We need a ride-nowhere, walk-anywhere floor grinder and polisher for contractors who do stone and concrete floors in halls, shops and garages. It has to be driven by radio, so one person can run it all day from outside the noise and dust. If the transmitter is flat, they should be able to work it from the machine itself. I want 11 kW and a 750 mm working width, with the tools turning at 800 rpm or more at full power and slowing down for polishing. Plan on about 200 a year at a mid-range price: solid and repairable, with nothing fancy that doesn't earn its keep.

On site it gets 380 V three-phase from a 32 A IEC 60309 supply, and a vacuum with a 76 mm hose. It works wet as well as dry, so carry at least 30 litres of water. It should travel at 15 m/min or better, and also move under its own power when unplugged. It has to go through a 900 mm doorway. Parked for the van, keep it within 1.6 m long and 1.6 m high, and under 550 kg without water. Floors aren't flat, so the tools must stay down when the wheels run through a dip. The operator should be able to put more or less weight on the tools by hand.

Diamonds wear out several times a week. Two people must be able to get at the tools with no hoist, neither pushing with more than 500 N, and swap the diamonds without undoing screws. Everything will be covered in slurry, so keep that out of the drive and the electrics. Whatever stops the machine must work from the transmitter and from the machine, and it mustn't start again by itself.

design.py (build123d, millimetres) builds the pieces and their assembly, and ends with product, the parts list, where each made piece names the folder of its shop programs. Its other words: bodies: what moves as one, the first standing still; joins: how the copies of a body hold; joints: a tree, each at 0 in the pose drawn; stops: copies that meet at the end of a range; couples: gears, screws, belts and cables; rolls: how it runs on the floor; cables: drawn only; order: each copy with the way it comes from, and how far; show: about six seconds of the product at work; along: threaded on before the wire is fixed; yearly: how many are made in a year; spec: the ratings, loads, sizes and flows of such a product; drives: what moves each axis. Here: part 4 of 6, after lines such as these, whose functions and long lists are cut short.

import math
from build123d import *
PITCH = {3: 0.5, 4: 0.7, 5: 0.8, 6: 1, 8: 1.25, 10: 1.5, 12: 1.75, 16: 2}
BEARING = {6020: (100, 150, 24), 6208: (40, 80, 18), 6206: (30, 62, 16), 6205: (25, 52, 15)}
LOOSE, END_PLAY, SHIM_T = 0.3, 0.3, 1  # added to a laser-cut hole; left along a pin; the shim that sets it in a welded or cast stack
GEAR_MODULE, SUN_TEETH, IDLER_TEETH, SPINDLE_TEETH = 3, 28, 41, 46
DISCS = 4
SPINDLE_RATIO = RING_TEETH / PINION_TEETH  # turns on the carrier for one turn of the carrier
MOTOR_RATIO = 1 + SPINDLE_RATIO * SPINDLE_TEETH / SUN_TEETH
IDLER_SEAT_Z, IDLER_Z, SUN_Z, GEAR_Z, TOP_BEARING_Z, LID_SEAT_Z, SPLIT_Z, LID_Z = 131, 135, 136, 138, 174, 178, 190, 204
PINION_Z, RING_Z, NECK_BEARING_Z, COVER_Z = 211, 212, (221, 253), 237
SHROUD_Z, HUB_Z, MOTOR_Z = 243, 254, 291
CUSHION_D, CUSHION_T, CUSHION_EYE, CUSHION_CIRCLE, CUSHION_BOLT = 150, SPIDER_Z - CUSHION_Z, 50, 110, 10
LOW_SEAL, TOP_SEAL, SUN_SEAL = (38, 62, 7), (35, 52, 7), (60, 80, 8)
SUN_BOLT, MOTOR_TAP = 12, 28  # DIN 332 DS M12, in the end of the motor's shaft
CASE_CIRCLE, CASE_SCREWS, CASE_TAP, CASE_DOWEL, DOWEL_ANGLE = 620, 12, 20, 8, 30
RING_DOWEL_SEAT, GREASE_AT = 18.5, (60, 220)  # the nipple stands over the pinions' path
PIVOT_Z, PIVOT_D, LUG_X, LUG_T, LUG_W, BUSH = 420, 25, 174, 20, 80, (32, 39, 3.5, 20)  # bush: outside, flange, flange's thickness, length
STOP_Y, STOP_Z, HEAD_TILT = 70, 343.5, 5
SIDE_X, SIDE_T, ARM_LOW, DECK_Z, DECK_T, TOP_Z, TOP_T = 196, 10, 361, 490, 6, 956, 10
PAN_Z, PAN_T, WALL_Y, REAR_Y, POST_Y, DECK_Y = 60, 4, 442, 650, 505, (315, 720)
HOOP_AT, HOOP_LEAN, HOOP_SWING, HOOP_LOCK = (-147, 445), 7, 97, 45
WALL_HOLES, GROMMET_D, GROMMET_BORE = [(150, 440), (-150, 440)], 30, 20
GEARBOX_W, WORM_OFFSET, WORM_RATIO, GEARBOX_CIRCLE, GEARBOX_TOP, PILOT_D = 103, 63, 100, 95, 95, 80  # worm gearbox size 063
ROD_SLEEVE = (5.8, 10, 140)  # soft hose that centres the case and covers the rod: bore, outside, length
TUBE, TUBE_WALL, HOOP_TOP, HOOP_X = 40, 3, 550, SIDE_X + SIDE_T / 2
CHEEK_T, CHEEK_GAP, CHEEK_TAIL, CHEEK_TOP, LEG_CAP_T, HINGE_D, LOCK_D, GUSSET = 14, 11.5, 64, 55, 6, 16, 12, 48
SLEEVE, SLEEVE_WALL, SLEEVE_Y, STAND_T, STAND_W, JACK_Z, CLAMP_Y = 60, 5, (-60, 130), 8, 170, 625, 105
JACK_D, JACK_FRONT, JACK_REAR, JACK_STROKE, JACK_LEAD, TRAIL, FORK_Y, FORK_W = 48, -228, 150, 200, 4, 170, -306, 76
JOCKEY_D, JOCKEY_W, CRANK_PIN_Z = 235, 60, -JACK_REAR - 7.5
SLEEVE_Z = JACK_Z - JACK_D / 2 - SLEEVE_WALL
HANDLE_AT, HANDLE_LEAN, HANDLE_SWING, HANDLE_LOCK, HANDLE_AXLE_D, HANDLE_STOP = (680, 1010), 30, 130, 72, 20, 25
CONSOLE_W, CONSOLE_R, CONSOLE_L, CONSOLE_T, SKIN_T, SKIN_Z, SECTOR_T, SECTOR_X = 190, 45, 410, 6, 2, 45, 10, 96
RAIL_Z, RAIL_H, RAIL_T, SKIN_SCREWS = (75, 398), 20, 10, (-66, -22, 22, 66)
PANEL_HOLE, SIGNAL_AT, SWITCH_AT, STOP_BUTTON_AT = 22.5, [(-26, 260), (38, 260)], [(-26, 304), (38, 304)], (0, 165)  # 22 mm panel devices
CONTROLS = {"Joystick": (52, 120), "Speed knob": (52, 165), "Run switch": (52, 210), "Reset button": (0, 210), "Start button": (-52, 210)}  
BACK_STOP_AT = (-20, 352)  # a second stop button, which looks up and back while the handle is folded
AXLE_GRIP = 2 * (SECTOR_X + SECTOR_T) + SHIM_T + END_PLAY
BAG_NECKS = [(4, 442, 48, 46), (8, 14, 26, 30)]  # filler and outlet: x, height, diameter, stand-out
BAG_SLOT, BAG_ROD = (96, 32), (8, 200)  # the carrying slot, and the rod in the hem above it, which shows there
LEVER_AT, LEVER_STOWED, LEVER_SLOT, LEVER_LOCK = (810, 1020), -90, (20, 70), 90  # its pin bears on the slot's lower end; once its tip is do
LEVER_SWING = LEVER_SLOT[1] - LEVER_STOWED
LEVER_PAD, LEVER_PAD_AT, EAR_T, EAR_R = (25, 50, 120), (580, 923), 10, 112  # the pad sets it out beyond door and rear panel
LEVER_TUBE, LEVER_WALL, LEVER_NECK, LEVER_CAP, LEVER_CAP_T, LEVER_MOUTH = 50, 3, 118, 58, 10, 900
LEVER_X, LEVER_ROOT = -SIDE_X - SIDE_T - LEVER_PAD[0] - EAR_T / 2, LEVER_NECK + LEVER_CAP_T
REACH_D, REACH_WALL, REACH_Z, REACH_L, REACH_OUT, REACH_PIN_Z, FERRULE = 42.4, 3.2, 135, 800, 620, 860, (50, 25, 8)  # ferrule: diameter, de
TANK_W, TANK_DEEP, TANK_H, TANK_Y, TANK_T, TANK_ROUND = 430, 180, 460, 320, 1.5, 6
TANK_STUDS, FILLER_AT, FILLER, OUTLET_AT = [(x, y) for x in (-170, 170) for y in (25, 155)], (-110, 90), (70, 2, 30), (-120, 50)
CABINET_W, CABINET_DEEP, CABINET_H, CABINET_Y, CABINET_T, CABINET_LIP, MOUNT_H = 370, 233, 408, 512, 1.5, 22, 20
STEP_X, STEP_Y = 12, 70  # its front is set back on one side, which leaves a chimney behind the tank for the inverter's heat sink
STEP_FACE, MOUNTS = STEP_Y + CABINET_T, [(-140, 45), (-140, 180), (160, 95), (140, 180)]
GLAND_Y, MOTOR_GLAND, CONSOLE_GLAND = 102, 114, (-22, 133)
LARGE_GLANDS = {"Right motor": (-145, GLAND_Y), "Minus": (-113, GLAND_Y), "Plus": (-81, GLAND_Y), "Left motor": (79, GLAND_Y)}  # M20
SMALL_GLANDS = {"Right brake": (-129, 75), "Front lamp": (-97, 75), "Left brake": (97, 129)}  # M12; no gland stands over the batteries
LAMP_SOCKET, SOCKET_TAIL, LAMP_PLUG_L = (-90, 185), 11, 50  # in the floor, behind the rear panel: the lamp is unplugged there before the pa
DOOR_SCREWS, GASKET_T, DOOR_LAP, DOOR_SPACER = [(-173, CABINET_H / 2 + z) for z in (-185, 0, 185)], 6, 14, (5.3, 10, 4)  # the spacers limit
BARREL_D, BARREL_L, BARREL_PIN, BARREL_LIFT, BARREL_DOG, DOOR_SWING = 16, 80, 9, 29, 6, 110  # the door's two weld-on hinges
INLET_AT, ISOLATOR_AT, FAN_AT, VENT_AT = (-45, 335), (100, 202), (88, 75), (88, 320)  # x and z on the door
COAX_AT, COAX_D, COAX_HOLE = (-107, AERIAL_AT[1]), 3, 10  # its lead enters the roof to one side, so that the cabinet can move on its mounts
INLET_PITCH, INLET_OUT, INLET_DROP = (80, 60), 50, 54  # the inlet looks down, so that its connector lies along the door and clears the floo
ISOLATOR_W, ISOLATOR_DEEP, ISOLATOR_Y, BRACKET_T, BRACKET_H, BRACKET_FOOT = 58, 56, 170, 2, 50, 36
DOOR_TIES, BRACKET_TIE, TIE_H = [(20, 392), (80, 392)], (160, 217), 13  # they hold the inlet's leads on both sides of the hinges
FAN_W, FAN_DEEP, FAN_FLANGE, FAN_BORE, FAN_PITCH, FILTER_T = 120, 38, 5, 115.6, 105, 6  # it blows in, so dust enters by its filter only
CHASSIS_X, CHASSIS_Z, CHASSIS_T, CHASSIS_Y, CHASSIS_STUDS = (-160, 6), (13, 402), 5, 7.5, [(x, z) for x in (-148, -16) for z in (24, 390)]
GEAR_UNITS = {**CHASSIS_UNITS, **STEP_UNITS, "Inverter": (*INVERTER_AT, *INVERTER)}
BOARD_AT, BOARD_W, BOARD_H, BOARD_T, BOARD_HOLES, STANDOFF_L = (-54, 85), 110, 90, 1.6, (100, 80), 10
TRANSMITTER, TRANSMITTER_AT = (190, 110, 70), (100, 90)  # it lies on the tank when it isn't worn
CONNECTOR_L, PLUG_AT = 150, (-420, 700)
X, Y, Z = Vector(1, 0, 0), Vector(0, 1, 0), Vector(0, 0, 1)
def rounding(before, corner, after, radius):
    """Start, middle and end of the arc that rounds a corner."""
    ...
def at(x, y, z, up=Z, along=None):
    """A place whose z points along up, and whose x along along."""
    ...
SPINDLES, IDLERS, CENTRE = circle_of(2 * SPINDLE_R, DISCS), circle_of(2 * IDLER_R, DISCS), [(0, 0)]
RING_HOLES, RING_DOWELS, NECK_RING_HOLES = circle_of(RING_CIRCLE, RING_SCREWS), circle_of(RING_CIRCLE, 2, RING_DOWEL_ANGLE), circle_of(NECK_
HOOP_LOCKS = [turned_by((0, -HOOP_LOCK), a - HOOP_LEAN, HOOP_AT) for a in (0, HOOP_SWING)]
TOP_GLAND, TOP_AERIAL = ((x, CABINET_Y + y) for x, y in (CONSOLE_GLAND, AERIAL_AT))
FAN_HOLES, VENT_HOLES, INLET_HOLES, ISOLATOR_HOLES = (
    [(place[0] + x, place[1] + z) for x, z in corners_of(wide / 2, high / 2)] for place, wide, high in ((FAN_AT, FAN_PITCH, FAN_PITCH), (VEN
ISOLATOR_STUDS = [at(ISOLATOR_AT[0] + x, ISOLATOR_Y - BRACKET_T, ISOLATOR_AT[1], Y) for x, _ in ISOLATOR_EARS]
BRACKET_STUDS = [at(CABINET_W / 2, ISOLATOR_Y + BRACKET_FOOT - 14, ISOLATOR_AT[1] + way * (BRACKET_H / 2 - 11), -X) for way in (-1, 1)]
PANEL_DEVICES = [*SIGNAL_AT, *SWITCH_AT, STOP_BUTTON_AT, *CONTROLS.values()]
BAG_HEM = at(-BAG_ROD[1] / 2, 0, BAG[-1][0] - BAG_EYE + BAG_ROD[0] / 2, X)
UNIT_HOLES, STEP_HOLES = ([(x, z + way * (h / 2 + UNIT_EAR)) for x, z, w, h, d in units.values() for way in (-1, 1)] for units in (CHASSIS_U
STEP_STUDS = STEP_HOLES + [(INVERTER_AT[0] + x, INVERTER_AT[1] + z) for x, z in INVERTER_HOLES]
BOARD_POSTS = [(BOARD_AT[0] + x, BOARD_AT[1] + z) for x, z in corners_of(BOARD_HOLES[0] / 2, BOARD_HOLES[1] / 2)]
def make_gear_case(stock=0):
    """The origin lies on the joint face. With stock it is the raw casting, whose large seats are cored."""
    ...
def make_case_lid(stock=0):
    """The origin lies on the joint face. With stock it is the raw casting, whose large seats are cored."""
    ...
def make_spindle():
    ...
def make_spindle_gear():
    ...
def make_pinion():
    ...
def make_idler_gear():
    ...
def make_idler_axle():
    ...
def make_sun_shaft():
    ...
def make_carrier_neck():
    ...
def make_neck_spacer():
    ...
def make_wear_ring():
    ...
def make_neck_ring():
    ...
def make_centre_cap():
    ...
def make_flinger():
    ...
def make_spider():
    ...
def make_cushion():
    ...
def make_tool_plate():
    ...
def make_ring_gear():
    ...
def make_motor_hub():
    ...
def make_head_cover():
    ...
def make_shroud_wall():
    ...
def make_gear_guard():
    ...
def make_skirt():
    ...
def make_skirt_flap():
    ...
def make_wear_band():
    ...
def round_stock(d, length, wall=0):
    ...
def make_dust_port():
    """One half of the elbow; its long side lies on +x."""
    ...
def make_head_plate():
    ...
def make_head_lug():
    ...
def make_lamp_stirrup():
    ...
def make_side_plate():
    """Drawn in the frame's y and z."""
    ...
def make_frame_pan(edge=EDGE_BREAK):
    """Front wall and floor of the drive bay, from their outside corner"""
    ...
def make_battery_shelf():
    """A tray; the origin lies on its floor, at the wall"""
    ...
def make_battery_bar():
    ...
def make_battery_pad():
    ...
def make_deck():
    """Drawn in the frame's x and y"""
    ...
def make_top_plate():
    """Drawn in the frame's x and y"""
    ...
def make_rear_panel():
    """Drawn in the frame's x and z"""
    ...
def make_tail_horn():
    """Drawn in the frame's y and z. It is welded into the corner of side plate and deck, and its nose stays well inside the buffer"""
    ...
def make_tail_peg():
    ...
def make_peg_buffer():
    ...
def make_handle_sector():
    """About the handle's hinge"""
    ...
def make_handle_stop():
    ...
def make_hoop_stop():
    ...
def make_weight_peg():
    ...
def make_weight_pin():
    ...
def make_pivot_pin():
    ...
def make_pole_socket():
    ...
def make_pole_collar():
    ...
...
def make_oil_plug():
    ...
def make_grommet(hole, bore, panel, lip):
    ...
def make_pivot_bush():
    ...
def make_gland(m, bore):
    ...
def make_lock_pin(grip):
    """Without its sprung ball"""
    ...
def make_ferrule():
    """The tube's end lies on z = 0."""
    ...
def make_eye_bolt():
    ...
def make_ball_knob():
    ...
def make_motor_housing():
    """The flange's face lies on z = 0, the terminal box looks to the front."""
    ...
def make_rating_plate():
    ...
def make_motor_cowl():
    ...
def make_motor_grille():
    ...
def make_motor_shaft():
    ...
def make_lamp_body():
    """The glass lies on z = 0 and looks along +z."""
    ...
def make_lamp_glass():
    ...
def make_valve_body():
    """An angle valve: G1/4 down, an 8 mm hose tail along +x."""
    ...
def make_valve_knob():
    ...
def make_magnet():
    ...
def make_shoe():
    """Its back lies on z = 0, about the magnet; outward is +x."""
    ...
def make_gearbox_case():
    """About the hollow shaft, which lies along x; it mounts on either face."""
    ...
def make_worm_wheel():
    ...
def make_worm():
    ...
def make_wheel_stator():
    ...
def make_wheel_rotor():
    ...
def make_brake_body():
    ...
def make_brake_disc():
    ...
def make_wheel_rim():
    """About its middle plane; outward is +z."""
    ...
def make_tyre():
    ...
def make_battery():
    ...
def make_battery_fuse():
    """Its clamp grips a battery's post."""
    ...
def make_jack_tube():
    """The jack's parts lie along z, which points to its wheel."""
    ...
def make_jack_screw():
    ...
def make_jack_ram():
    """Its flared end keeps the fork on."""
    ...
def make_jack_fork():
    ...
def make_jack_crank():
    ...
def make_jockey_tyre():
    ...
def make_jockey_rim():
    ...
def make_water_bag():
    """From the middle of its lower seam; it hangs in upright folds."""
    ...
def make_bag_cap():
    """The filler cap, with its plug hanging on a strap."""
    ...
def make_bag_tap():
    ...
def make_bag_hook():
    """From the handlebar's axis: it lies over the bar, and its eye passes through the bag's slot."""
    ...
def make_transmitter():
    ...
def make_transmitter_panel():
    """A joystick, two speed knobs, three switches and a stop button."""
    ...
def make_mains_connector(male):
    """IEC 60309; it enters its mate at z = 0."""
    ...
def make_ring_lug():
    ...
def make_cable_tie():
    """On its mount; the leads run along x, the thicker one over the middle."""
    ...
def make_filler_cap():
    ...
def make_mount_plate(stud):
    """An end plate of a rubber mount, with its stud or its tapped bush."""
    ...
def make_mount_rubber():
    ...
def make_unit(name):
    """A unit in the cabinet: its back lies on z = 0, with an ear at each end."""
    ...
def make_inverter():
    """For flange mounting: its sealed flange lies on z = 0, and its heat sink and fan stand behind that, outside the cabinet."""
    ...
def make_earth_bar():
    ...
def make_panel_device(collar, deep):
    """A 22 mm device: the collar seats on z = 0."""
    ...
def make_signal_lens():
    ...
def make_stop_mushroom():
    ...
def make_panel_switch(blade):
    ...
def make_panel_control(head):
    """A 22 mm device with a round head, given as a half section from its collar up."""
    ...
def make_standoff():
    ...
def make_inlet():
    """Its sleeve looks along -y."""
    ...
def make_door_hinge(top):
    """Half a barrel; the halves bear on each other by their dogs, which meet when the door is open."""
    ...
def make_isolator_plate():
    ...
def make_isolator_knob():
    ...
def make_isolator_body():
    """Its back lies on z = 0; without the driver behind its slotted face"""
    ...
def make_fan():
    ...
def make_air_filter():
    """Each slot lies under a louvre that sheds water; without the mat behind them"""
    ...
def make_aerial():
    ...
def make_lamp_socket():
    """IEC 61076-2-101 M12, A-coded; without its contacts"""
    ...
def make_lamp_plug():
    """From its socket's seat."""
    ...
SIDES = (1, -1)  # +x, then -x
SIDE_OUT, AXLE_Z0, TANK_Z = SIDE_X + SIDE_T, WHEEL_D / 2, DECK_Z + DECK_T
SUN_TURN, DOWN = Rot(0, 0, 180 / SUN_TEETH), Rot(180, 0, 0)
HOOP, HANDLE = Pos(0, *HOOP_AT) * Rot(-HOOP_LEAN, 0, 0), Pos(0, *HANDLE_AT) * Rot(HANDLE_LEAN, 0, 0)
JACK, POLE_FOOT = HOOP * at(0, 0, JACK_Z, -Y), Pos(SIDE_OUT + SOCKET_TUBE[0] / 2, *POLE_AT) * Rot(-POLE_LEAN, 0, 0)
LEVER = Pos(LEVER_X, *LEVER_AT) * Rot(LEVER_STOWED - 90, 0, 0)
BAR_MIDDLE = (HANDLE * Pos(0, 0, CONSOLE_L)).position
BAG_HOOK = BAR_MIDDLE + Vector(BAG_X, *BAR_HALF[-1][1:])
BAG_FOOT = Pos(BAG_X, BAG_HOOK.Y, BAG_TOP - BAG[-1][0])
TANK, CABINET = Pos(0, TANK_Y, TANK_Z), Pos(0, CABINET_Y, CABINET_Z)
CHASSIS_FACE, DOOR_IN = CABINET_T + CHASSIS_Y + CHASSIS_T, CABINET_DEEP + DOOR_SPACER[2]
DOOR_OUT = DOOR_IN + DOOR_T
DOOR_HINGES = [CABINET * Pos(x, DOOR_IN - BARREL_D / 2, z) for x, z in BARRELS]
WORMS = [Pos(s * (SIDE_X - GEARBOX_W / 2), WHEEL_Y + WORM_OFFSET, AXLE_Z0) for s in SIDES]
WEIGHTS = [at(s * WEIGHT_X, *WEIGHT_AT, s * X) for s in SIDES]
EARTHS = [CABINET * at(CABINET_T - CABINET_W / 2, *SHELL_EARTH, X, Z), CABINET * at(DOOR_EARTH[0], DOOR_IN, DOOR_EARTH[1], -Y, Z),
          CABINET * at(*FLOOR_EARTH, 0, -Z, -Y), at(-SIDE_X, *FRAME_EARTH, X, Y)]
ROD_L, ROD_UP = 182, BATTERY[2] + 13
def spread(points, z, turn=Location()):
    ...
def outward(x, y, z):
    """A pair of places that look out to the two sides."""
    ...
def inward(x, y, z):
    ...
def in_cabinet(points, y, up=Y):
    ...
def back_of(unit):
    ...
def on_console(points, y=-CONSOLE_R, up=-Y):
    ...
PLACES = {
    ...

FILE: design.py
    "Clamp nut": [HOOP * Pos(0, CLAMP_Y, SLEEVE_Z + SLEEVE)], "Clamp screw": [HOOP * Pos(0, CLAMP_Y, JACK_Z + JACK_D / 2)],
    "Hoop bolt": outward(HOOP_X - 20, *HOOP_AT) + [LEVER * at(20, 0, 0, -X)], "Hoop nut": inward(HOOP_X - 22.5, *HOOP_AT) + [LEVER * at(22.5, 0, 0, X)],
    "Lock pin": [at(s * (HOOP_X - CHEEK_GAP / 2 - CHEEK_T), *HOOP_LOCKS[0], -s * X, Y + Z) for s in SIDES] + [HANDLE * at(SECTOR_X + SECTOR_T, 0, HANDLE_LOCK, X), LEVER * at(-CHEEK_GAP / 2 - CHEEK_T, 0, LEVER_LOCK, -X)],
    **{name: [JACK] for name in ("Jack tube", "Jack screw", "Jack ram", "Jack fork", "Jack crank")},
    "Spring pin": spread(RING_DOWELS, COVER_Z - RING_DOWEL_SEAT + SPRING_PIN_L) + [JACK * at(SPRING_PIN_L / 2, 0, CRANK_PIN_Z, X)],
    **{name: [JACK * at(x, -TRAIL, -FORK_Y, way * X)] for name, x, way in (("Jockey tyre", 0, 1), ("Jockey rim", 0, 1), ("Jockey bolt", -FORK_W / 2 - 6, -1), ("Jockey nut", FORK_W / 2 + 6, 1))},
    # the tipping lever
    "Lever pad": [at(-SIDE_OUT - LEVER_PAD[0] / 2, *LEVER_PAD_AT, Y)], "Lever ear": [at(LEVER_X - EAR_T / 2, *LEVER_AT, X)],
    "Lever cheek": [LEVER * at(x, 0, 0, X) for x in (CHEEK_GAP / 2, -CHEEK_GAP / 2 - CHEEK_T)], "Lever cap": [LEVER * Pos(0, 0, LEVER_NECK)], "Lever tube": [LEVER * Pos(0, 0, LEVER_ROOT)],
    "Lever extension": [LEVER * Pos(0, 0, REACH_Z)], "Ferrule": [LEVER * Pos(0, 0, REACH_Z + REACH_L)], "Extension pin": [LEVER * at(-LEVER_TUBE / 2, 0, REACH_PIN_Z, -X)],
    # the handle
    "Console cheek": [HANDLE * at(x, 0, 0, X) for x in (CONSOLE_W / 2 - CONSOLE_T, -CONSOLE_W / 2)], "Console front": [HANDLE], "Console back": [HANDLE * Rot(0, 0, 180)],
    "Console rail": on_console([(0, z) for z in RAIL_Z], SKIN_T - CONSOLE_R, Y), "Handlebar": [Pos(BAR_MIDDLE)],
    "Handle axle": [at((SHIM_T - AXLE_GRIP) / 2, *HANDLE_AT, X)], "Handle circlip": [Pos(SHIM_T / 2, 0, 0) * place for place in outward(AXLE_GRIP / 2, *HANDLE_AT)],
    "Handle shim": [at((AXLE_GRIP - SHIM_T) / 2, *HANDLE_AT, X)],
    "Signal lamp": on_console(SIGNAL_AT), "Green lens": on_console(SIGNAL_AT[:1]), "Red lens": on_console(SIGNAL_AT[1:]), "Mode selector": on_console(SWITCH_AT[:1]), "Key switch": on_console(SWITCH_AT[1:]),
    **{name: on_console([STOP_BUTTON_AT]) + on_console([BACK_STOP_AT], CONSOLE_R, Y) for name in ("Stop button", "Stop button head")}, **{name: on_console([place]) for name, place in CONTROLS.items()},
    "Panel nut": on_console(PANEL_DEVICES, SKIN_T - CONSOLE_R, Y) + on_console([BACK_STOP_AT], CONSOLE_R - SKIN_T),
    "Water bag": [BAG_FOOT], "Bag rod": [BAG_FOOT * BAG_HEM], "Bag hook": [Pos(BAG_HOOK)], **{name: [BAG_FOOT * at(x, -out, z, -Y)] for name, (x, z, _, out) in zip(("Bag cap", "Bag tap"), BAG_NECKS)},
    # the tank
    "Tank shell": [TANK], "Tank back": [TANK], "Filler neck": [TANK * Pos(*FILLER_AT, TANK_H)], "Filler cap": [TANK * Pos(*FILLER_AT, TANK_H + FILLER[2])], "Tank outlet": [TANK * Pos(*OUTLET_AT)],
    "Transmitter": [TANK * Pos(*TRANSMITTER_AT, TANK_H)], "Transmitter panel": [TANK * Pos(*TRANSMITTER_AT, TANK_H)],
    "Tank stud": [TANK * place for place in spread(TANK_STUDS, 0, DOWN)], "Tank washer": [TANK * place for place in spread(TANK_STUDS, -DECK_T, DOWN)],
    "Lock nut 8": [TANK * place for place in spread(TANK_STUDS, -DECK_T - 1.6, DOWN)] + [CABINET * place for place in spread(MOUNTS, -MOUNT_H - DECK_T, DOWN)],
    # the cabinet
    **{name: [CABINET * place for place in spread(MOUNTS, -MOUNT_H)] for name in ("Mount foot", "Mount rubber", "Mount head")},
    "Mount washer": [CABINET * place for place in spread(MOUNTS, CABINET_T)], "Mount screw": [CABINET * place for place in spread(MOUNTS, CABINET_T + 2)],
    "Cabinet shell": [CABINET], "Cabinet floor": [CABINET], "Cabinet roof": [CABINET * at(0, 0, CABINET_H, -Z, -X)], "Door nut": in_cabinet(DOOR_SCREWS, CABINET_DEEP - CABINET_T, -Y),
    "Door gasket": in_cabinet(CENTRE, CABINET_DEEP + GASKET_T, -Y), "Door spacer": in_cabinet(DOOR_SCREWS, CABINET_DEEP), "Cabinet door": in_cabinet(CENTRE, DOOR_OUT, -Y),
    "Gland": [CABINET * place for place in spread(LARGE_GLANDS.values(), 0, DOWN) + spread([CONSOLE_GLAND], CABINET_H)],
    "Small gland": [CABINET * place for place in spread(SMALL_GLANDS.values(), 0, DOWN)], "Small gland nut": [CABINET * place for place in spread(SMALL_GLANDS.values(), CABINET_T)],
    "Gland nut": [CABINET * place for place in spread(LARGE_GLANDS.values(), CABINET_T) + spread([CONSOLE_GLAND], CABINET_H - CABINET_T, DOWN)],
    **{name: [CABINET * Pos(*LAMP_SOCKET) * DOWN] for name in ("Lamp socket", "Lamp plug")}, "Socket nut": [CABINET * Pos(*LAMP_SOCKET, CABINET_T)],
    "Motor gland": [CABINET * Pos(MOTOR_GLAND, GLAND_Y) * DOWN], "Motor gland nut": [CABINET * Pos(MOTOR_GLAND, GLAND_Y, CABINET_T)],
    "Chassis stud": in_cabinet(CHASSIS_STUDS, CABINET_T), "Chassis nut": in_cabinet(CHASSIS_STUDS, CABINET_T + CHASSIS_Y, -Y) + in_cabinet(CHASSIS_STUDS, CHASSIS_FACE), "Chassis plate": in_cabinet(CENTRE, CHASSIS_FACE, -Y),
    **{name: in_cabinet([unit[:2]], back_of(name)) for name, unit in GEAR_UNITS.items()}, "Unit screw": in_cabinet(UNIT_HOLES, CHASSIS_FACE + 2),
    "Step stud": in_cabinet(STEP_STUDS, STEP_Y) + [CABINET * stud for stud in BRACKET_STUDS + ISOLATOR_STUDS],
    "Step nut": in_cabinet(STEP_STUDS, STEP_FACE + 2) + [CABINET * stud * Pos(0, 0, BRACKET_T + t) for studs, t in ((BRACKET_STUDS, CABINET_T), (ISOLATOR_STUDS, 2)) for stud in studs],
    "Cable tie": in_cabinet(DOOR_TIES, DOOR_IN, -Y) + [CABINET * at(BRACKET_TIE[0], ISOLATOR_Y, BRACKET_TIE[1], Y, Z)], "Isolator bracket": [CABINET], "Hinge foot": DOOR_HINGES, "Hinge top": DOOR_HINGES,
    "Standoff": in_cabinet(BOARD_POSTS, CHASSIS_FACE), "Control board": in_cabinet([BOARD_AT], CHASSIS_FACE + STANDOFF_L), "Board screw": in_cabinet(BOARD_POSTS, CHASSIS_FACE + STANDOFF_L + BOARD_T),
    "Mains inlet": in_cabinet([INLET_AT], DOOR_OUT), **{name: in_cabinet([ISOLATOR_AT], DOOR_OUT) for name in ("Isolator plate", "Isolator knob")},
    "Isolator": in_cabinet([ISOLATOR_AT], ISOLATOR_Y), "Cabinet fan": in_cabinet([FAN_AT], DOOR_IN, -Y), "Air filter": in_cabinet([FAN_AT, VENT_AT], DOOR_OUT),
    "Device screw": in_cabinet(INLET_HOLES, DOOR_OUT + 6) + in_cabinet(ISOLATOR_HOLES, DOOR_OUT + 5) + in_cabinet(VENT_HOLES, DOOR_OUT + FILTER_T), "Fan screw": in_cabinet(FAN_HOLES, DOOR_OUT + FILTER_T),
    "Nut 4": in_cabinet(INLET_HOLES + ISOLATOR_HOLES + VENT_HOLES, DOOR_IN, -Y) + in_cabinet(FAN_HOLES, DOOR_IN - FAN_FLANGE, -Y),
    "Aerial": [Pos(*TOP_AERIAL, TOP_Z)], "Roof grommet": [CABINET * Pos(*COAX_AT, CABINET_H)],
    "Earth stud": EARTHS, "Earth lug": [stud * Pos(0, 0, 1) for stud in EARTHS], "Earth nut": [stud * Pos(0, 0, 2) for stud in EARTHS],
    "Mains connector": [inlet * at(0, -INLET_DROP, INLET_OUT, -Y) for inlet in in_cabinet([INLET_AT], DOOR_OUT)], "Mains plug": [at(*PLUG_AT, 35, Y)],
}
PLACES.update({f"{size} outer ring": PLACES[f"{size} inner ring"] for size in (*BEARING, "6208 sealed")})


def copies(name, piece):
    return [place * piece for place in PLACES[name]]


if __name__ == "__main__":
    assembly = Compound(children=[
        *copies("Gear case", make_gear_case()),  # Gear case
        *copies("Case lid", make_case_lid()),  # Case lid
        *copies("Centre cap", make_centre_cap()),  # Centre cap
        *copies("Carrier neck", make_carrier_neck()),  # Carrier neck
        *copies("Neck ring", make_neck_ring()),  # Neck ring
        *copies("Neck spacer", make_neck_spacer()),  # Neck spacer
        *copies("Wear ring", make_wear_ring()),  # Wear ring
        *copies("Sun shaft", make_sun_shaft()),  # Sun shaft
        *copies("Idler axle", make_idler_axle()),  # Idler axle
        *copies("Idler gear", make_idler_gear()),  # Idler gear
        *copies("Spindle", make_spindle()),  # Spindle
        *copies("Spindle gear", make_spindle_gear()),  # Spindle gear
        *copies("Pinion", make_pinion()),  # Pinion
        *copies("Flinger", make_flinger()),  # Flinger
        *copies("Spider", make_spider()),  # Spider
        *copies("Cushion", make_cushion()),  # Cushion
        *copies("Tool plate", make_tool_plate()),  # Tool plate

        *copies("Head cover", make_head_cover()),  # Head cover
        *copies("Shroud wall", make_shroud_wall()),  # Shroud wall
        *copies("Gear guard", make_gear_guard()),  # Gear guard
        *copies("Dust port", make_dust_port()),  # Dust port
        *copies("Skirt", make_skirt()),  # Skirt
        *copies("Skirt flap", make_skirt_flap()),  # Skirt flap
        *copies("Wear band", make_wear_band()),  # Wear band
        *copies("Ring gear", make_ring_gear()),  # Ring gear
        *copies("Head plate", make_head_plate()),  # Head plate
        *copies("Head lug", make_head_lug()),  # Head lug
        *copies("Motor hub", make_motor_hub()),  # Motor hub
        *copies("Lamp stirrup", make_lamp_stirrup()),  # Lamp stirrup
        *copies("Side plate", make_side_plate()),  # Side plate
        *copies("Frame pan", make_frame_pan()),  # Frame pan
        *copies("Deck", make_deck()),  # Deck
        *copies("Top plate", make_top_plate()),  # Top plate
        *copies("Tail horn", make_tail_horn()),  # Tail horn
        *copies("Tail peg", make_tail_peg()),  # Tail peg
        *copies("Battery shelf", make_battery_shelf()),  # Battery shelf
        *copies("Battery bar", make_battery_bar()),  # Battery bar
        *copies("Battery pad", make_battery_pad()),  # Battery pad
        *copies("Handle sector", make_handle_sector()),  # Handle sector
        *copies("Handle stop", make_handle_stop()),  # Handle stop
        *copies("Hoop stop", make_hoop_stop()),  # Hoop stop
        *copies("Weight peg", make_weight_peg()),  # Weight peg
        *copies("Peg buffer", make_peg_buffer()),  # Peg buffer
        *copies("Weight pin", make_weight_pin()),  # Weight pin
        *copies("Pivot pin", make_pivot_pin()),  # Pivot pin
        *copies("Pole socket", make_pole_socket()),  # Pole socket
        *copies("Cable pole", make_cable_pole()),  # Cable pole
        *copies("Pole collar", make_pole_collar()),  # Pole collar
        *copies("Rear panel", make_rear_panel()),  # Rear panel
        *copies("Weight", make_weight()),  # Weight
        *copies("Bearing housing", make_bearing_housing()),  # Bearing housing
        *copies("Wheel axle", make_wheel_axle()),  # Wheel axle
        *copies("Drive disc", make_drive_disc()),  # Drive disc
        *copies("Axle washer", make_axle_washer()),  # Axle washer
        *copies("Clevis cheek", make_clevis_cheek()),  # Clevis cheek
        *copies("Leg cap", make_leg_cap()),  # Leg cap
        *copies("Hoop leg", make_hoop_leg()),  # Hoop leg
        *copies("Hoop bar", make_hoop_bar()),  # Hoop bar
        *copies("Corner cap", make_corner_cap()),  # Corner cap
        *copies("Hoop gusset", make_hoop_gusset()),  # Hoop gusset
        *copies("Jack stand", make_jack_stand()),  # Jack stand
        *copies("Jack sleeve", make_jack_sleeve()),  # Jack sleeve
        *copies("Clamp screw", make_clamp_screw()),  # Clamp screw
        *copies("Console cheek", make_console_cheek()),  # Console cheek
        *copies("Console front", make_console_front()),  # Console front
        *copies("Console back", make_console_back()),  # Console back
        *copies("Console rail", make_console_rail()),  # Console rail
        *copies("Handlebar", make_handlebar()),  # Handlebar
        *copies("Handle axle", make_handle_axle()),  # Handle axle
        *copies("Tank shell", make_tank_shell()),  # Tank shell
        *copies("Tank back", make_tank_back()),  # Tank back
        *copies("Filler neck", make_filler_neck()),  # Filler neck
        *copies("Tank outlet", make_tank_outlet()),  # Tank outlet
        *copies("Cabinet shell", make_cabinet_shell()),  # Cabinet shell
        *copies("Cabinet floor", make_cabinet_floor()),  # Cabinet floor
        *copies("Cabinet roof", make_cabinet_roof()),  # Cabinet roof
        *copies("Door gasket", make_door_gasket()),  # Door gasket
        *copies("Cabinet door", make_cabinet_door()),  # Cabinet door
        *copies("Chassis plate", make_chassis_plate()),  # Chassis plate
        *copies("Control board", make_control_board()),  # Control board
        *copies("Isolator bracket", make_isolator_bracket()),  # Isolator bracket
        *copies("Lever pad", make_lever_pad()),  # Lever pad
        *copies("Lever ear", make_lever_ear()),  # Lever ear
        *copies("Lever cheek", make_lever_cheek()),  # Lever cheek
        *copies("Lever cap", make_lever_cap()),  # Lever cap
        *copies("Lever tube", make_lever_tube()),  # Lever tube
        *copies("Lever extension", make_lever_extension()),  # Lever extension
        *copies("Spring pin", make_spring_pin_pin()),  # Spring pin
        *copies("Case dowel", make_dowel(CASE_DOWEL, 24)),  # Case dowel
        *copies("Lid screw", make_cap_screw(8, 30)),  # Lid screw
        *copies("Cap screw", make_cap_screw(6, 20)),  # Cap screw
        *copies("Neck screw", make_cap_screw(8, 30)),  # Neck screw
        *copies("Sun bolt", make_cap_screw(SUN_BOLT, 100)),  # Sun bolt
        *copies("Ring screw", make_cap_screw(5, 20)),  # Ring screw
        *copies("Head plate screw", make_cap_screw(10, 20)),  # Head plate screw
        *copies("Hub screw", make_cap_screw(10, 35)),  # Hub screw
        *copies("Wheel motor screw", make_cap_screw(6, 20)),  # Wheel motor screw
        *copies("Brake screw", make_cap_screw(4, 50)),  # Brake screw
        *copies("Housing screw", make_cap_screw(8, 30)),  # Housing screw
        *copies("Wheel lock", make_cap_screw(12, 25)),  # Wheel lock
        *copies("Spider bolt", make_hex_bolt(12, 25)),  # Spider bolt
        *copies("Stop bolt", make_hex_bolt(16, 100)),  # Stop bolt
        *copies("Motor bolt", make_hex_bolt(12, 35)),  # Motor bolt
        *copies("Axle bolt", make_hex_bolt(10, 25)),  # Axle bolt
        *copies("Lamp screw", make_hex_bolt(8, 16)),  # Lamp screw
        *copies("Stirrup screw", make_button_screw(6, 12)),  # Stirrup screw
        *copies("Stirrup stud", make_clinch_stud(6, 15)),  # Stirrup stud
        *copies("Cover screw", make_button_screw(5, 12)),  # Cover screw
        *copies("Mount screw", make_button_screw(8, 10)),  # Mount screw
        *copies("Unit screw", make_button_screw(5, 8)),  # Unit screw
        *copies("Board screw", make_button_screw(3, 6)),  # Board screw
        *copies("Device screw", make_button_screw(4, 12)),  # Device screw
        *copies("Fan screw", make_button_screw(4, 16)),  # Fan screw
        *copies("Stop nut", make_nut(16)),  # Stop nut
        *copies("Clamp nut", make_nut(12)),  # Clamp nut
        *copies("Chassis nut", make_flange_nut(6, 14.2)),  # Chassis nut
        *copies("Nut 4", make_panel_nut(4, 7, 3.2)),  # Nut 4
        *copies("Lock nut 6", make_nut(6, insert=True)),  # Lock nut 6
        *copies("Lock nut 8", make_nut(8, insert=True)),  # Lock nut 8
        *copies("Hoop nut", make_nut(12, insert=True)),  # Hoop nut
        *copies("Jockey nut", make_nut(16, insert=True)),  # Jockey nut
        *copies("Magnet screw", make_countersunk_screw(5, 12)),  # Magnet screw
        *copies("Pole screw", make_threaded_rod(5, 5)),  # Pole screw
        *copies("Knob stud", make_threaded_rod(8, 30)),  # Knob stud
        *copies("Battery rod", make_threaded_rod(6, ROD_L)),  # Battery rod
        *copies("Rod sleeve", make_washer(*ROD_SLEEVE)),  # Rod sleeve
        *copies("Washer 12", make_washer(13, 24, 2.5)),  # Washer 12
        *copies("Spider washer", make_washer(13, 37, 3)),  # Spider washer
        *copies("Spider key", make_key(8, 18)),  # Spider key
        *copies("Gear key", make_key(12, 28)),  # Gear key
        *copies("Pinion key", make_key(5, 14)),  # Pinion key
        *copies("Axle key", make_key(8, 50)),  # Axle key
        *copies("Disc key", make_key(8, 40)),  # Disc key
        *copies("Neck ring screw", make_button_screw(5, 12)),  # Neck ring screw
        *copies("Circlip 30", make_circlip(30)),  # Circlip 30
        *copies("Circlip 25", make_circlip(25)),  # Circlip 25
        *copies("Pinion circlip", make_circlip(15)),  # Pinion circlip
        *copies("Handle circlip", make_circlip(20)),  # Handle circlip
        *copies("Lower seal", make_shaft_seal(*LOW_SEAL)),  # Lower seal
        *copies("Upper seal", make_shaft_seal(*TOP_SEAL)),  # Upper seal
        *copies("Sun seal", make_shaft_seal(*SUN_SEAL)),  # Sun seal
        *copies("V-ring", make_v_ring()),  # V-ring
        *copies("Cap O-ring", make_o_ring(75, 3)),  # Cap O-ring
        *copies("Oil plug", make_oil_plug()),  # Oil plug
        *copies("Breather", make_oil_plug()),  # Breather
        *copies("Cushion bolt", make_shoulder_screw(CUSHION_BOLT, CUSHION_T, 8, 13, 16, 7)),  # Cushion bolt
        *copies("Hoop bolt", make_shoulder_screw(HINGE_D, 40, 12, 18, 24, 11)),  # Hoop bolt
        *copies("Jockey bolt", make_hex_bolt(16, 110)),  # Jockey bolt
        *copies("Magnet", make_magnet()),  # Magnet
        *copies("Diamond shoe", make_shoe()),  # Diamond shoe
        *copies("Pivot bush", make_pivot_bush()),  # Pivot bush
        *copies("Motor housing", make_motor_housing()),  # Motor housing
        *copies("Motor cowl", make_motor_cowl()),  # Motor cowl
        *copies("Motor grille", make_motor_grille()),  # Motor grille
        *copies("Motor shaft", make_motor_shaft()),  # Motor shaft
        *copies("Rating plate", make_rating_plate()),  # Rating plate
        *copies("Lamp body", make_lamp_body()),  # Lamp body
        *copies("Lamp glass", make_lamp_glass()),  # Lamp glass
        *copies("Water valve", make_valve_body()),  # Water valve
        *copies("Valve knob", make_valve_knob()),  # Valve knob
        *copies("Wall grommet", make_grommet(GROMMET_D, GROMMET_BORE, PAN_T, 1.2)),  # Wall grommet
        *copies("Weight knob", make_ball_knob()),  # Weight knob
        *copies("Eye bolt", make_eye_bolt()),  # Eye bolt
        *copies("Gearbox case", make_gearbox_case()),  # Gearbox case
        *copies("Worm wheel", make_worm_wheel()),  # Worm wheel
        *copies("Worm", make_worm()),  # Worm
        *copies("Wheel motor stator", make_wheel_stator()),  # Wheel motor stator
        *copies("Wheel motor rotor", make_wheel_rotor()),  # Wheel motor rotor
        *copies("Brake body", make_brake_body()),  # Brake body
        *copies("Brake disc", make_brake_disc()),  # Brake disc
        *copies("Wheel rim", make_wheel_rim()),  # Wheel rim
        *copies("Tyre", make_tyre()),  # Tyre
        *copies("Battery", make_battery()),  # Battery
        *copies("Lock pin", make_lock_pin(TUBE)),  # Lock pin
        *copies("Extension pin", make_lock_pin(LEVER_TUBE)),  # Extension pin
        *copies("Ferrule", make_ferrule()),  # Ferrule
        *copies("Jack tube", make_jack_tube()),  # Jack tube
        *copies("Jack screw", make_jack_screw()),  # Jack screw
        *copies("Jack ram", make_jack_ram()),  # Jack ram
        *copies("Jack fork", make_jack_fork()),  # Jack fork
        *copies("Jack crank", make_jack_crank()),  # Jack crank
        *copies("Jockey tyre", make_jockey_tyre()),  # Jockey tyre
        *copies("Jockey rim", make_jockey_rim()),  # Jockey rim
        *copies("Signal lamp", make_panel_device(3, 42)),  # Signal lamp
        *copies("Green lens", make_signal_lens()),  # Green lens
        *copies("Red lens", make_signal_lens()),  # Red lens
        *copies("Mode selector", make_panel_switch(7)),  # Mode selector
        *copies("Key switch", make_panel_switch(2.5)),  # Key switch
        *copies("Run switch", make_panel_switch(7)),  # Run switch
        *copies("Speed knob", make_panel_control([(26, 8), (24, 24, 2)])),  # Speed knob
        *copies("Reset button", make_panel_control([(22, 8), (22, 11, 1)])),  # Reset button
        *copies("Start button", make_panel_control([(22, 8), (22, 11, 1)])),  # Start button
        *copies("Joystick", make_panel_control([(28, 8), (9, 28), (9, 44), (20, 50), (20, 68, 4)])),  # Joystick
        *copies("Stop button", make_panel_device(11, 47)),  # Stop button
        *copies("Stop button head", make_stop_mushroom()),  # Stop button head
        *copies("Panel nut", make_panel_nut(22, 26, 6)),  # Panel nut
        *copies("Water bag", make_water_bag()),  # Water bag
        *copies("Bag rod", round_stock(*BAG_ROD)),  # Bag rod
        *copies("Bag cap", make_bag_cap()),  # Bag cap
        *copies("Bag tap", make_bag_tap()),  # Bag tap
        *copies("Bag hook", make_bag_hook()),  # Bag hook
        *copies("Transmitter", make_transmitter()),  # Transmitter
        *copies("Transmitter panel", make_transmitter_panel()),  # Transmitter panel
        *copies("Mount washer", make_washer(8.4, 24, 2)),  # Mount washer
        *copies("Earth nut", make_flange_nut(6, 14.2)),  # Earth nut
        *copies("Earth stud", make_weld_stud(6, 16)),  # Earth stud
        *copies("Earth lug", make_ring_lug()),  # Earth lug
        *copies("Cable tie", make_cable_tie()),  # Cable tie
        *copies("Mains connector", make_mains_connector(male=False)),  # Mains connector
        *copies("Mains plug", make_mains_connector(male=True)),  # Mains plug
        *copies("Filler cap", make_filler_cap()),  # Filler cap
        *copies("Tank stud", make_weld_stud(8, 20)),  # Tank stud
        *copies("Chassis stud", make_weld_stud(6, 25)),  # Chassis stud
        *copies("Step stud", make_clinch_stud(5, 12)),  # Step stud
        *copies("Step nut", make_flange_nut(5, 11.8)),  # Step nut
        *copies("Mount foot", make_mount_plate(stud=True)),  # Mount foot
        *copies("Mount rubber", make_mount_rubber()),  # Mount rubber
        *copies("Mount head", make_mount_plate(stud=False)),  # Mount head
        *copies("Door nut", revolved([(5, -0.9), (6.4, -0.9), (6.4, 0), (8.7, 0), (8.7, 2), (5, 2)])),  # Door nut
        *copies("Hinge foot", make_door_hinge(top=False)),  # Hinge foot
        *copies("Hinge top", make_door_hinge(top=True)),  # Hinge top
        *copies("Gland", make_gland(20, 12)),  # Gland
        *copies("Gland nut", make_panel_nut(20, 26, 5)),  # Gland nut
        *copies("Small gland", make_gland(12, 6.5)),  # Small gland
        *copies("Small gland nut", make_panel_nut(12, 17, 5)),  # Small gland nut
        *copies("Motor gland", make_gland(25, 17)),  # Motor gland
        *copies("Motor gland nut", make_panel_nut(25, 30, 5)),  # Motor gland nut
        *copies("Lamp socket", make_lamp_socket()),  # Lamp socket
        *copies("Socket nut", make_panel_nut(16, 19, 3)),  # Socket nut
        *copies("Lamp plug", make_lamp_plug()),  # Lamp plug
        *copies("Standoff", make_standoff()),  # Standoff
        *copies("Mains inlet", make_inlet()),  # Mains inlet
        *copies("Isolator plate", make_isolator_plate()),  # Isolator plate
        *copies("Isolator knob", make_isolator_knob()),  # Isolator knob
        *copies("Isolator", make_isolator_body()),  # Isolator
        *copies("Cabinet fan", make_fan()),  # Cabinet fan
        *copies("Air filter", make_air_filter()),  # Air filter
        *copies("Door spacer", make_washer(*DOOR_SPACER)),  # Door spacer
        *copies("Tank washer", make_washer(8.4, 16, 1.6)),  # Tank washer
        *copies("Pivot shim", make_washer(25.1, 35, SHIM_T)),  # Pivot shim
        *copies("Weight shim", make_washer(30.1, 42, SHIM_T)),  # Weight shim
        *copies("Handle shim", make_washer(20.1, 28, SHIM_T)),  # Handle shim
        *copies("Rod nut", make_nut(6)),  # Rod nut
        *copies("Battery fuse", make_battery_fuse()),  # Battery fuse
        *copies("Grease nipple", make_grease_nipple_nipple()),  # Grease nipple
        *copies("Skirt clamp", make_skirt_clamp()),  # Skirt clamp
        *copies("Aerial", make_aerial()),  # Aerial
        *copies("Roof grommet", make_grommet(COAX_HOLE, COAX_D, CABINET_T, 1.2)),  # Roof grommet
        *copies("Inverter", make_inverter()),  # Inverter
        *copies("Charger", make_unit("Charger")),  # Charger
        *copies("Left driver", make_unit("Left driver")),  # Left driver
        *copies("Right driver", make_unit("Right driver")),  # Right driver
        *copies("Receiver", make_unit("Receiver")),  # Receiver
        *copies("Breaker", make_unit("Breaker")),  # Breaker
        *copies("Contactor", make_unit("Contactor")),  # Contactor
        *copies("Safety relay", make_unit("Safety relay")),  # Safety relay
        *copies("Battery contactor", make_unit("Battery contactor")),  # Battery contactor
        *copies("Shunt", make_unit("Shunt")),  # Shunt
        *copies("Earth bar", make_earth_bar()),  # Earth bar
        *copies("6205 inner ring", make_inner_ring(6205)),  # 6205 inner ring
        *copies("6205 outer ring", make_outer_ring(6205)),  # 6205 outer ring
        *copies("6020 inner ring", make_inner_ring(6020)),  # 6020 inner ring
        *copies("6020 outer ring", make_outer_ring(6020)),  # 6020 outer ring
        *copies("6208 inner ring", make_inner_ring(6208)),  # 6208 inner ring
        *copies("6208 outer ring", make_outer_ring(6208)),  # 6208 outer ring
        *copies("6208 sealed inner ring", make_inner_ring(6208)),  # 6208 sealed inner ring
        *copies("6208 sealed outer ring", make_outer_ring(6208)),  # 6208 sealed outer ring
        *copies("6206 inner ring", make_inner_ring(6206)),  # 6206 inner ring
        *copies("6206 outer ring", make_outer_ring(6206)),  # 6206 outer ring
    ])


# ==== The product
def every(*names):
    return [f"{name}-{k + 1}" for name in names for k in range(len(PLACES[name]))]


def some(name, *numbers):
    return [f"{name}-{k}" for k in numbers]


def nth(k, *names):
    return [f"{name}-{k}" for name in names]


def made(name, material, finish, threads=None):
    return {name: {"folder": name.lower().replace(" ", "_"), "material": material, "finish": finish, **({"threads": threads} if threads else {})}}


def bought(name, material=None, finish=None, grams=None, threads=None, flexible=False):
    return {word: value for word, value in dict(bought=name, material=material, finish=finish, grams=grams, threads=threads, flexible=flexible).items() if value}


def thread(male, d, z0, z1, pitch=None, place=Location()):
    return {"male": male, "d": d, "pitch": pitch or PITCH[d], "from": list((place * Pos(0, 0, z0)).position), "to": list((place * Pos(0, 0, z1)).position)}


def joined(how, firsts, seconds):
    """Pairs in turn; the shorter list repeats."""
    return [[firsts[k % len(firsts)], seconds[k % len(seconds)], how] for k in range(max(len(firsts), len(seconds)))]


def hinge(name, on, point, axis, span=None, **more):
    return {"name": name, "type": "hinge", "on": on, "moves": name, "at": list(point), "axis": list(axis), **({"range": span} if span else {}), **more}


def slide(name, on, point, axis, span, **more):
    return {**hinge(name, on, point, axis, span, **more), "type": "slide"}


def put(pieces, way=None, travel=60):
    return {"put": [pieces] if isinstance(pieces, str) else pieces, **({"from": list(way), "travel": travel} if way else {})}


def led_in(pieces, *moves):
    return {"put": [pieces] if isinstance(pieces, str) else pieces, "path": [list(move) for move in moves]}


def group(name, *steps):
    return {"group": name, "steps": list(steps)}


def rings(size, *numbers):
    return some(f"{size} inner ring", *numbers) + some(f"{size} outer ring", *numbers)


def way_of(place, local=Z):
    """Where a direction of a place points."""
    return (place * Pos(local)).position - place.position


def spot(place, x, y, z):
    return (place * Pos(x, y, z)).position


def cable(d, finish, *runs, bend=3.2):
    """A cable along corners, (body, corner, corner, ...) for each body that it is tied to, bent at that many diameters."""
    corners = [(body, Vector(p)) for body, *points in runs for p in points]
    points, through = [p for _, p in corners], []
    for k, (body, p) in enumerate(corners):
        before, after = points[max(k - 1, 0)], points[min(k + 1, len(points) - 1)]
        if k in (0, len(points) - 1) or (p - before).get_angle(after - p) < 1:
            stations = [(p, after - before)]
        else:
            start, _, end = rounding(before, p, after, bend * d)
            stations = [(start, p - before), (end, after - p)]
        through += [[body, [round(v, 1) for v in q], [round(v, 3) for v in way.normalized()]] for q, way in stations]
    return {"d": d, "finish": finish, "through": through}


MAIN_MOTOR = "IEC induction motor 132L B5, 11 kW, 1460 rpm, 380 V 23 A, IP55, with thermistors"
WHEEL_MOTOR = "brushless DC motor 24 V 500 W, 2000 rpm, 2.4 N m, with Hall encoder"
GEARBOX, BRAKE, WHEEL_DRIVER = "worm gearbox size 063, 100:1, hollow shaft 25, input flange for spigot 95 and shaft 14", "spring-applied brake 4 N m, 24 V, bore 14", "brushless motor driver 24 V 30 A, 60 A peak"
DRIVE_WHEEL, JOCKEY = "solid drive wheel 280 x 80, non-marking, bore 40, four holes on 90, 400 kg", "solid rubber wheel 235 x 60, bore 16, 250 kg"
JACK_UNIT = "jockey wheel jack 48 mm, 200 mm stroke, with self-locking lead screw Tr16 x 4 and swivel fork"
WORK_LAMP, SIGNAL_LAMP = "oval LED work lamp 24 V 18 W, IP67", "signal lamp 22 mm, LED, 24 V"
STOP_BUTTON, PANEL_THREAD = "mushroom emergency stop 22 mm, latching, one-piece body, two NC contacts 24 V 2 A", thread(True, 22, 0, -14, 1.5)
WATER_VALVE, WATER_BAG = "angle water valve G1/4 with 8 mm hose tail", "camping water bag 20 litres with cap, tap and hook"
RADIO = "radio transmitter 433 MHz with joystick, stop button and its own cells"
ISOLATOR_HANDLE = "door handle with detents and interlocking shaft for a 32 A isolator, lockable"
DOOR_HINGE = "weld-on lift-off hinge 16 x 80 with stop at 110 degrees, {} half"
RUBBER_MOUNT = "rubber buffer mount 30 x 20 M8, stud 20 mm and tapped hole"
FLANGE_NUT = "serrated flange nut M{}, class 8, zinc plated, DIN 6923"
STEEL, BLACK = "mild steel S235", "black paint"
FOUR, TWO, WHEELS = range(1, DISCS + 1), (1, 2), {1: "left", 2: "right"}  # left and right as the operator behind it sees them
UP_LEG, JACK_OUT, UP_CONSOLE, CONSOLE_FRONT, UP_POLE = way_of(HOOP), way_of(JACK), way_of(HANDLE), way_of(HANDLE, -Y), way_of(POLE_FOOT)
OUT, BAG_OFF, DOWN_LEVER = {1: X, 2: -X}, Vector(10, -5, 7).normalized(), way_of(LEVER)
DOOR_LOCKS, DOOR_TURNS, CONSOLE_SCREWS = {"lower door screw": 7, "middle door screw": 8, "upper door screw": 9}, 16, some("Cover screw", *range(10, 18))


def thirds(k):
    return range(3 * k - 2, 3 * k + 1)


def fourths(k):
    return range(4 * k - 3, 4 * k + 1)


BODIES = {
    "frame": every("Side plate"),
    "head": every("Head cover", "Shroud wall", "Dust port", "Skirt", "Skirt flap", "Wear band", "Skirt clamp", "Grease nipple", "Ring gear", "Ring screw", "Gear guard", "V-ring", "Head plate", "Head lug", "Pivot bush", "Head plate screw", "Motor hub",
                  "Hub screw", "Stop bolt", "Stop nut", "Motor housing", "Motor cowl", "Motor grille", "Rating plate", "Motor bolt", "6020 outer ring")
            + some("Spring pin", *TWO) + some("Washer 12", *FOUR) + nth(1, "Lamp stirrup", "Lamp body", "Lamp glass") + [name for k in TWO for name in nth(k, "Lamp screw", "Stirrup screw", "Water valve", "Valve knob")],
    "carrier": every("Gear case", "Case lid", "Case dowel", "Lid screw", "Oil plug", "Breather", "Centre cap", "Cap O-ring", "Cap screw", "Carrier neck", "Neck screw", "Neck ring", "Neck ring screw", "Sun seal", "Idler axle",
                     "Lower seal", "Upper seal", "Wear ring", "Neck spacer", "6020 inner ring", "6208 outer ring", "6208 sealed outer ring", "6206 inner ring") + some("Circlip 30", *FOUR),
    "main motor": every("Motor shaft", "Sun shaft", "Sun bolt"),
    **{f"idler {k}": [f"Idler gear-{k}"] + some("6206 outer ring", k, k + 4) for k in FOUR},
    **{f"disc {k}": nth(k, "Spindle", "Spindle gear", "Pinion", "Pinion circlip", "Spider key", "Gear key", "Pinion key", "Flinger", "Spider", "Spider washer", "Spider bolt", "Cushion", "Tool plate")
       + nth(k, "6208 inner ring", "6208 sealed inner ring") + [name for j in thirds(k) for name in nth(j, "Magnet", "Magnet screw", "Diamond shoe") + some("Cushion bolt", j, j + 12)] for k in FOUR},
    **{f"{side} wheel": nth(k, "Wheel axle", "Worm wheel", "Axle key", "Disc key", "Wheel rim", "Tyre", "Drive disc", "Axle washer", "Axle bolt") + some("Wheel lock", 2 * k - 1, 2 * k) + some("6205 inner ring", k, k + 2) + some("Circlip 25", k + 2)
       for k, side in WHEELS.items()},
    **{f"{side} rotor": nth(k, "Worm", "Wheel motor rotor", "Brake disc") for k, side in WHEELS.items()},
    **{f"{side} weight": nth(k, "Weight", "Weight knob", "Knob stud", "Eye bolt") for k, side in WHEELS.items()},
    **{f"{side} hoop pin": some("Lock pin", k) for k, side in WHEELS.items()},
    "hoop": every("Clevis cheek", "Leg cap", "Hoop leg", "Hoop bar", "Corner cap", "Hoop gusset", "Jack stand", "Jack sleeve", "Clamp nut", "Clamp screw", "Jack tube"),
    "crank": every("Jack screw", "Jack crank") + ["Spring pin-3"], "jack": every("Jack ram"), "castor": every("Jack fork", "Jockey bolt", "Jockey nut"), "jockey wheel": every("Jockey tyre", "Jockey rim"),
    "handle": every("Console cheek", "Console front", "Console back", "Console rail", "Handlebar", "Signal lamp", "Green lens", "Red lens", "Mode selector", "Key switch", "Stop button", "Stop button head", "Panel nut", *CONTROLS) + CONSOLE_SCREWS,
    "handle pin": ["Lock pin-3"], "isolator": ["Isolator knob-1"], "bag": every("Water bag", "Bag rod", "Bag cap", "Bag tap", "Bag hook"),
    "lever": every("Lever cheek", "Lever cap", "Lever tube"), "lever pin": ["Lock pin-4"], "extension": every("Lever extension", "Ferrule"), "extension pin": every("Extension pin"),
    "door": every("Cabinet door", "Hinge top", "Door gasket", "Door spacer", "Mains inlet", "Mains connector", "Isolator plate", "Cabinet fan", "Air filter", "Device screw", "Fan screw", "Nut 4")
            + nth(2, "Earth stud", "Earth lug", "Earth nut") + some("Cable tie", *TWO),
    **{name: some("Cover screw", k) for name, k in DOOR_LOCKS.items()},
}

JOINS = [
    # MIG welds; TIG on stainless; studs by capacitor discharge
    *joined("weld", ["Head cover-1"], ["Shroud wall-1", "Gear guard-1", "Dust port-1"]), ["Dust port-1", "Dust port-2", "weld"], *joined("weld", ["Head plate-1"], every("Head lug")),
    *[pair for name in ("Frame pan", "Deck", "Top plate", "Hoop stop", "Weight peg", "Weight pin", "Tail horn") for pair in joined("weld", every(name), every("Side plate"))],
    *joined("weld", ["Frame pan-1"], every("Battery shelf", "Deck")), *joined("weld", every("Tail peg"), every("Tail horn")), *joined("weld", ["Top plate-1"], every("Handle sector")), ["Pole socket-1", "Side plate-1", "weld"],
    *joined("weld", every("Tail horn"), ["Deck-1"]),
    *joined("weld", ["Handle stop-1"], every("Handle sector")), *joined("weld", ["Lever pad-1"], ["Side plate-2", "Lever ear-1"]), *joined("weld", ["Lever cap-1"], every("Lever cheek", "Lever tube")),
    *joined("weld", every("Clevis cheek"), some("Leg cap", 1, 1, 2, 2)), *joined("weld", every("Leg cap", "Hoop gusset"), every("Hoop leg")),
    *joined("weld", ["Hoop bar-1"], every("Hoop leg", "Corner cap", "Hoop gusset", "Jack stand")), *joined("weld", ["Jack sleeve-1"], every("Jack stand", "Clamp nut")),
    *[pair for cheek in every("Console cheek") for pair in joined("weld", [cheek], every("Handlebar", "Console back", "Console rail"))],
    *joined("weld", ["Tank back-1"], every("Tank shell", "Filler neck", "Tank outlet", "Tank stud")), *joined("weld", ["Cabinet shell-1"], every("Cabinet floor", "Cabinet roof", "Chassis stud")),
    *joined("weld", every("Earth stud"), ["Cabinet shell-1", "Cabinet door-1", "Cabinet floor-1", "Side plate-2"]), *joined("weld", every("Rod nut"), some("Battery shelf", 1, 1, 2, 2)),
    *joined("weld", every("Hinge foot"), ["Cabinet shell-1"]), *joined("weld", every("Hinge top"), ["Cabinet door-1"]),
    # bearings, seals, dowels and spring pins
    # the spindles' and the wheels' outer rings and the idlers' inner rings stand still under their loads, and slip in between shoulders
    *joined("press", every("6208 inner ring", "6208 sealed inner ring"), every("Spindle")),
    *joined("press", every("Lower seal", "Idler axle", "Case dowel"), ["Gear case-1"]), *joined("press", every("Upper seal"), ["Case lid-1"]),
    *joined("press", every("6206 outer ring"), every("Idler gear")), *joined("press", every("6020 inner ring", "Sun seal"), ["Carrier neck-1"]), *joined("press", every("6020 outer ring"), ["Motor hub-1"]),
    *joined("press", every("6205 inner ring"), every("Wheel axle")),
    *joined("press", some("Spring pin", *TWO), ["Ring gear-1"]), *joined("press", every("Pivot bush"), every("Head lug")), *joined("press", every("Door nut", "Step stud")[:-2], ["Cabinet shell-1"]),
    *joined("press", every("Step stud")[-2:], ["Isolator bracket-1"]),
    ["Spring pin-3", "Jack screw-1", "press"], ["Filler cap-1", "Filler neck-1", "press"], *joined("press", every("Peg buffer"), every("Weight peg", "Tail peg")), *joined("press", every("Stirrup stud"), ["Rear panel-1"]),
    *joined("magnet", every("Diamond shoe"), every("Magnet")),
    ["V-ring-1", "Gear guard-1", "press"], ["Ferrule-1", "Lever extension-1", "press"], *joined("glue", every("Door gasket", "Door spacer") + some("Cable tie", *TWO), ["Cabinet door-1"]),
    ["Cable tie-3", "Isolator bracket-1", "glue"], *joined("glue", ["Skirt flap-1", "Wear band-1"], ["Skirt-1"]),
    ["Pole collar-1", "Pole socket-1", "glue"],  # retaining compound
    *joined("clamp", ["Skirt-1"], ["Shroud wall-1", "Skirt clamp-1"]), ["Battery fuse-1", "Battery-2", "clamp"], *joined("press", every("Rod sleeve"), every("Battery rod")),
    *joined("glue", every("Battery pad"), ["Frame pan-1"] * 2 + ["Rear panel-1"] * 2), ["Transmitter-1", "Tank back-1", "rests"],
    ["Mains connector-1", "Mains inlet-1", "press"],
]

CRANK_TURNS = JACK_STROKE / JACK_LEAD
JOINTS = [
    *[hinge(f"{side} wheel", "frame", PLACES["Tyre"][k - 1].position, X) for k, side in WHEELS.items()],
    *[hinge(f"{side} rotor", "frame", WORMS[k - 1].position, Z) for k, side in WHEELS.items()],
    hinge("head", "frame", (0, 0, PIVOT_Z), X, [-HEAD_TILT, HEAD_TILT], holds_by="load"),  # the floor holds the head level, and it is the frame that rocks about it
    hinge("carrier", "head", (0, 0, NECK_BEARING_Z[0]), Z), hinge("main motor", "head", (0, 0, MOTOR_Z), Z),
    *[hinge(f"idler {k}", "carrier", (*IDLERS[k - 1], IDLER_Z), Z) for k in FOUR], *[hinge(f"disc {k}", "carrier", (*SPINDLES[k - 1], GEAR_Z), Z) for k in FOUR],
    *[hinge(f"{side} weight", "frame", WEIGHTS[k - 1].position, -X, [0, 180]) for k, side in WHEELS.items()],
    # its pins go in from inside, where the weights are not in their way
    hinge("hoop", "frame", HOOP.position, X, [0, HOOP_SWING], after={"left hoop pin": 55, "right hoop pin": 55}, holds_by=["Lock pin-1", "Clevis cheek-1"]),
    *[slide(f"{side} hoop pin", "frame", PLACES["Lock pin"][k - 1].position, -OUT[k], [0, 55], comes_out=True) for k, side in WHEELS.items()],
    hinge("crank", "hoop", JACK.position, JACK_OUT, [0, 360 * CRANK_TURNS], holds_by=["Jack screw-1", "Jack ram-1"]), slide("jack", "hoop", JACK.position, JACK_OUT, [0, JACK_STROKE]),
    hinge("castor", "jack", spot(JACK, 0, 0, -FORK_Y), JACK_OUT, holds_by="load"), hinge("jockey wheel", "castor", PLACES["Jockey rim"][0].position, X),
    slide("handle pin", "frame", PLACES["Lock pin"][2].position, X, [0, 55], comes_out=True),
    hinge("handle", "frame", HANDLE.position, -X, [0, HANDLE_SWING], after={"handle pin": 55}, holds_by=["Lock pin-3", "Console cheek-1"]),
    hinge("lever", "frame", LEVER.position, X, [0, LEVER_SWING], after={"lever pin": 55}, holds_by=["Lock pin-4", "Lever ear-1"]),
    slide("lever pin", "lever", PLACES["Lock pin"][3].position, -X, [0, 55], comes_out=True), slide("extension pin", "lever", PLACES["Extension pin"][0].position, -X, [0, 65], comes_out=True),
    slide("extension", "lever", LEVER.position, DOWN_LEVER, [0, REACH_OUT], after={"lever pin": 55, "lever": LEVER_SLOT[0] - LEVER_STOWED, "extension pin": 65}, holds_by=["Extension pin-1", "Lever extension-1"], comes_out=True),
    hinge("door", "frame", DOOR_HINGES[0].position, -Z, [0, DOOR_SWING], after={name: 360 * DOOR_TURNS for name in DOOR_LOCKS}, holds_by="hand"),
    hinge("isolator", "door", PLACES["Isolator knob"][0].position, Y, [0, 90], holds_by=["Isolator knob-1", "Isolator plate-1"]),
    *[{**hinge(name, "frame", PLACES["Cover screw"][k - 1].position, Y, [0, 360 * DOOR_TURNS], pitch=PITCH[5], comes_out=True), "type": "screw"} for name, k in DOOR_LOCKS.items()],
    slide("bag", "handle", BAG_HOOK, BAG_OFF, [0, 500], loose=True),
]

STOPS = [
    {"joint": "head", "at": HEAD_TILT, "between": ["Stop bolt-3", "Side plate-1"]}, {"joint": "head", "at": -HEAD_TILT, "between": ["Stop bolt-2", "Side plate-1"]},
    *[{"joint": f"{side} weight", "at": angle, "between": [f"Weight-{k}", f"Peg buffer-{k + j}"]} for k, side in WHEELS.items() for angle, j in ((0, 0), (180, 2))],
    *[{"joint": "hoop", "at": angle, "between": ["Clevis cheek-1", "Hoop stop-1"]} for angle in (0, HOOP_SWING)],
    {"joint": "handle", "at": 0, "between": ["Console cheek-1", "Handle stop-1"]}, {"joint": "handle", "at": HANDLE_SWING, "between": ["Console cheek-1", "Top plate-1"]},
    *[{"joint": "lever", "at": angle, "between": ["Lever cap-1", "Lever ear-1"]} for angle in (0, LEVER_SWING)],
    {"joint": "door", "at": 0, "between": ["Door spacer-2", "Cabinet shell-1"]}, {"joint": "door", "at": DOOR_SWING, "between": ["Hinge top-1", "Hinge foot-1"]},
]

COUPLES = [
    *[{"follows": f"disc {k}", "drive": "carrier", "ratio": SPINDLE_RATIO, "between": [f"Pinion-{k}", "Ring gear-1"], "planet": True} for k in FOUR],
    *[{"follows": f"idler {k}", "drive": f"disc {k}", "ratio": -SPINDLE_TEETH / IDLER_TEETH, "between": [f"Idler gear-{k}", f"Spindle gear-{k}"]} for k in FOUR],
    {"follows": "main motor", "drive": "carrier", "ratio": MOTOR_RATIO, "between": ["Sun shaft-1", "Idler gear-1"], "planet": True},
    *[{"follows": f"{side} rotor", "drive": f"{side} wheel", "ratio": WORM_RATIO, "between": [f"Worm-{k}", f"Worm wheel-{k}"], "unit": True} for k, side in WHEELS.items()],
    {"follows": "jack", "drive": "crank", "ratio": JACK_LEAD / 360, "between": ["Jack ram-1", "Jack screw-1"], "unit": True},
]

ORDER = [
    # every screw without a lock nut goes in with medium thread lock, but for those of the covers and the electrics; the frame is welded in a jig
    put("Frame pan-1"), put(every("Battery shelf"), Y, 220), put(every("Rod nut"), -Z, 10), put("Side plate-1", X), put("Side plate-2", -X), put("Earth stud-4", X, 20), put("Deck-1", -Y, 450), put("Top plate-1", Z),
    put(every("Tail horn"), Y), *[put(f"Tail peg-{k}", -OUT[k], 20) for k in TWO], put("Lever pad-1", -X, 20), put("Lever ear-1", -X, 20),
    put(every("Handle sector"), Z), put(every("Handle stop"), X, 220),
    *[put(nth(k, "Hoop stop", "Weight pin") + some("Weight peg", k, k + 2), OUT[k]) for k in TWO], put("Pole socket-1", X, 100),
    put(every("Wall grommet"), -Y, 20), *[put(some("Peg buffer", k, k + 2), OUT[k]) for k in TWO], *[put(f"Peg buffer-{k + 4}", -OUT[k]) for k in TWO],
    # tank and cabinet
    group("tank", put("Tank back-1"), put("Tank shell-1", -Y, 190), put("Filler neck-1", Z), put(every("Tank outlet", "Tank stud"), -Z, 30)),
    put("@tank", Z, 480), *[led_in(some(name, k, k + 2), (0, 0, -drop), (0, out, 0)) for name in ("Tank washer", "Lock nut 8") for k, drop, out in ((1, 20, -560), (2, 70, 280))],
    put(nth(3, "Water valve", "Valve knob"), -Z, 20), put("Filler cap-1", Z, 30),
    put(every("Mount foot", "Mount rubber", "Mount head"), Z, 30), *[led_in(some("Lock nut 8", k, k + 2), (0, 0, -70), (0, 280, 0)) for k in (5, 6)],
    group("cabinet", put("Cabinet shell-1"), put(every("Door nut"), -Y, 10), put(some("Step stud", *range(1, 9)), -Y, 20), put(some("Step stud", 9, 10), X, 20), put(every("Chassis stud"), Y, 25), put("Earth stud-1", X, 40), put("Cabinet floor-1", -Z, 30), put("Cabinet roof-1", Z, 30),
          put("Earth stud-3", -Z, 20), put(every("Hinge foot"), X, 20)),
    put("@cabinet", Y, 260), *[led_in(some(name, k, k + 1), (0, 0, 25), (aside, 0, 0), (0, 220, 0)) for name in ("Mount washer", "Mount screw") for k, aside in ((1, 20), (3, -20))],
    led_in(some("Gland", *FOUR) + every("Small gland", "Motor gland", "Lamp socket"), (0, 0, -110), (0, 160, 0)),
    put(some("Gland nut", *FOUR) + every("Small gland nut", "Motor gland nut", "Socket nut"), Z, 16), put(some("Chassis nut", *FOUR), Y, 25),
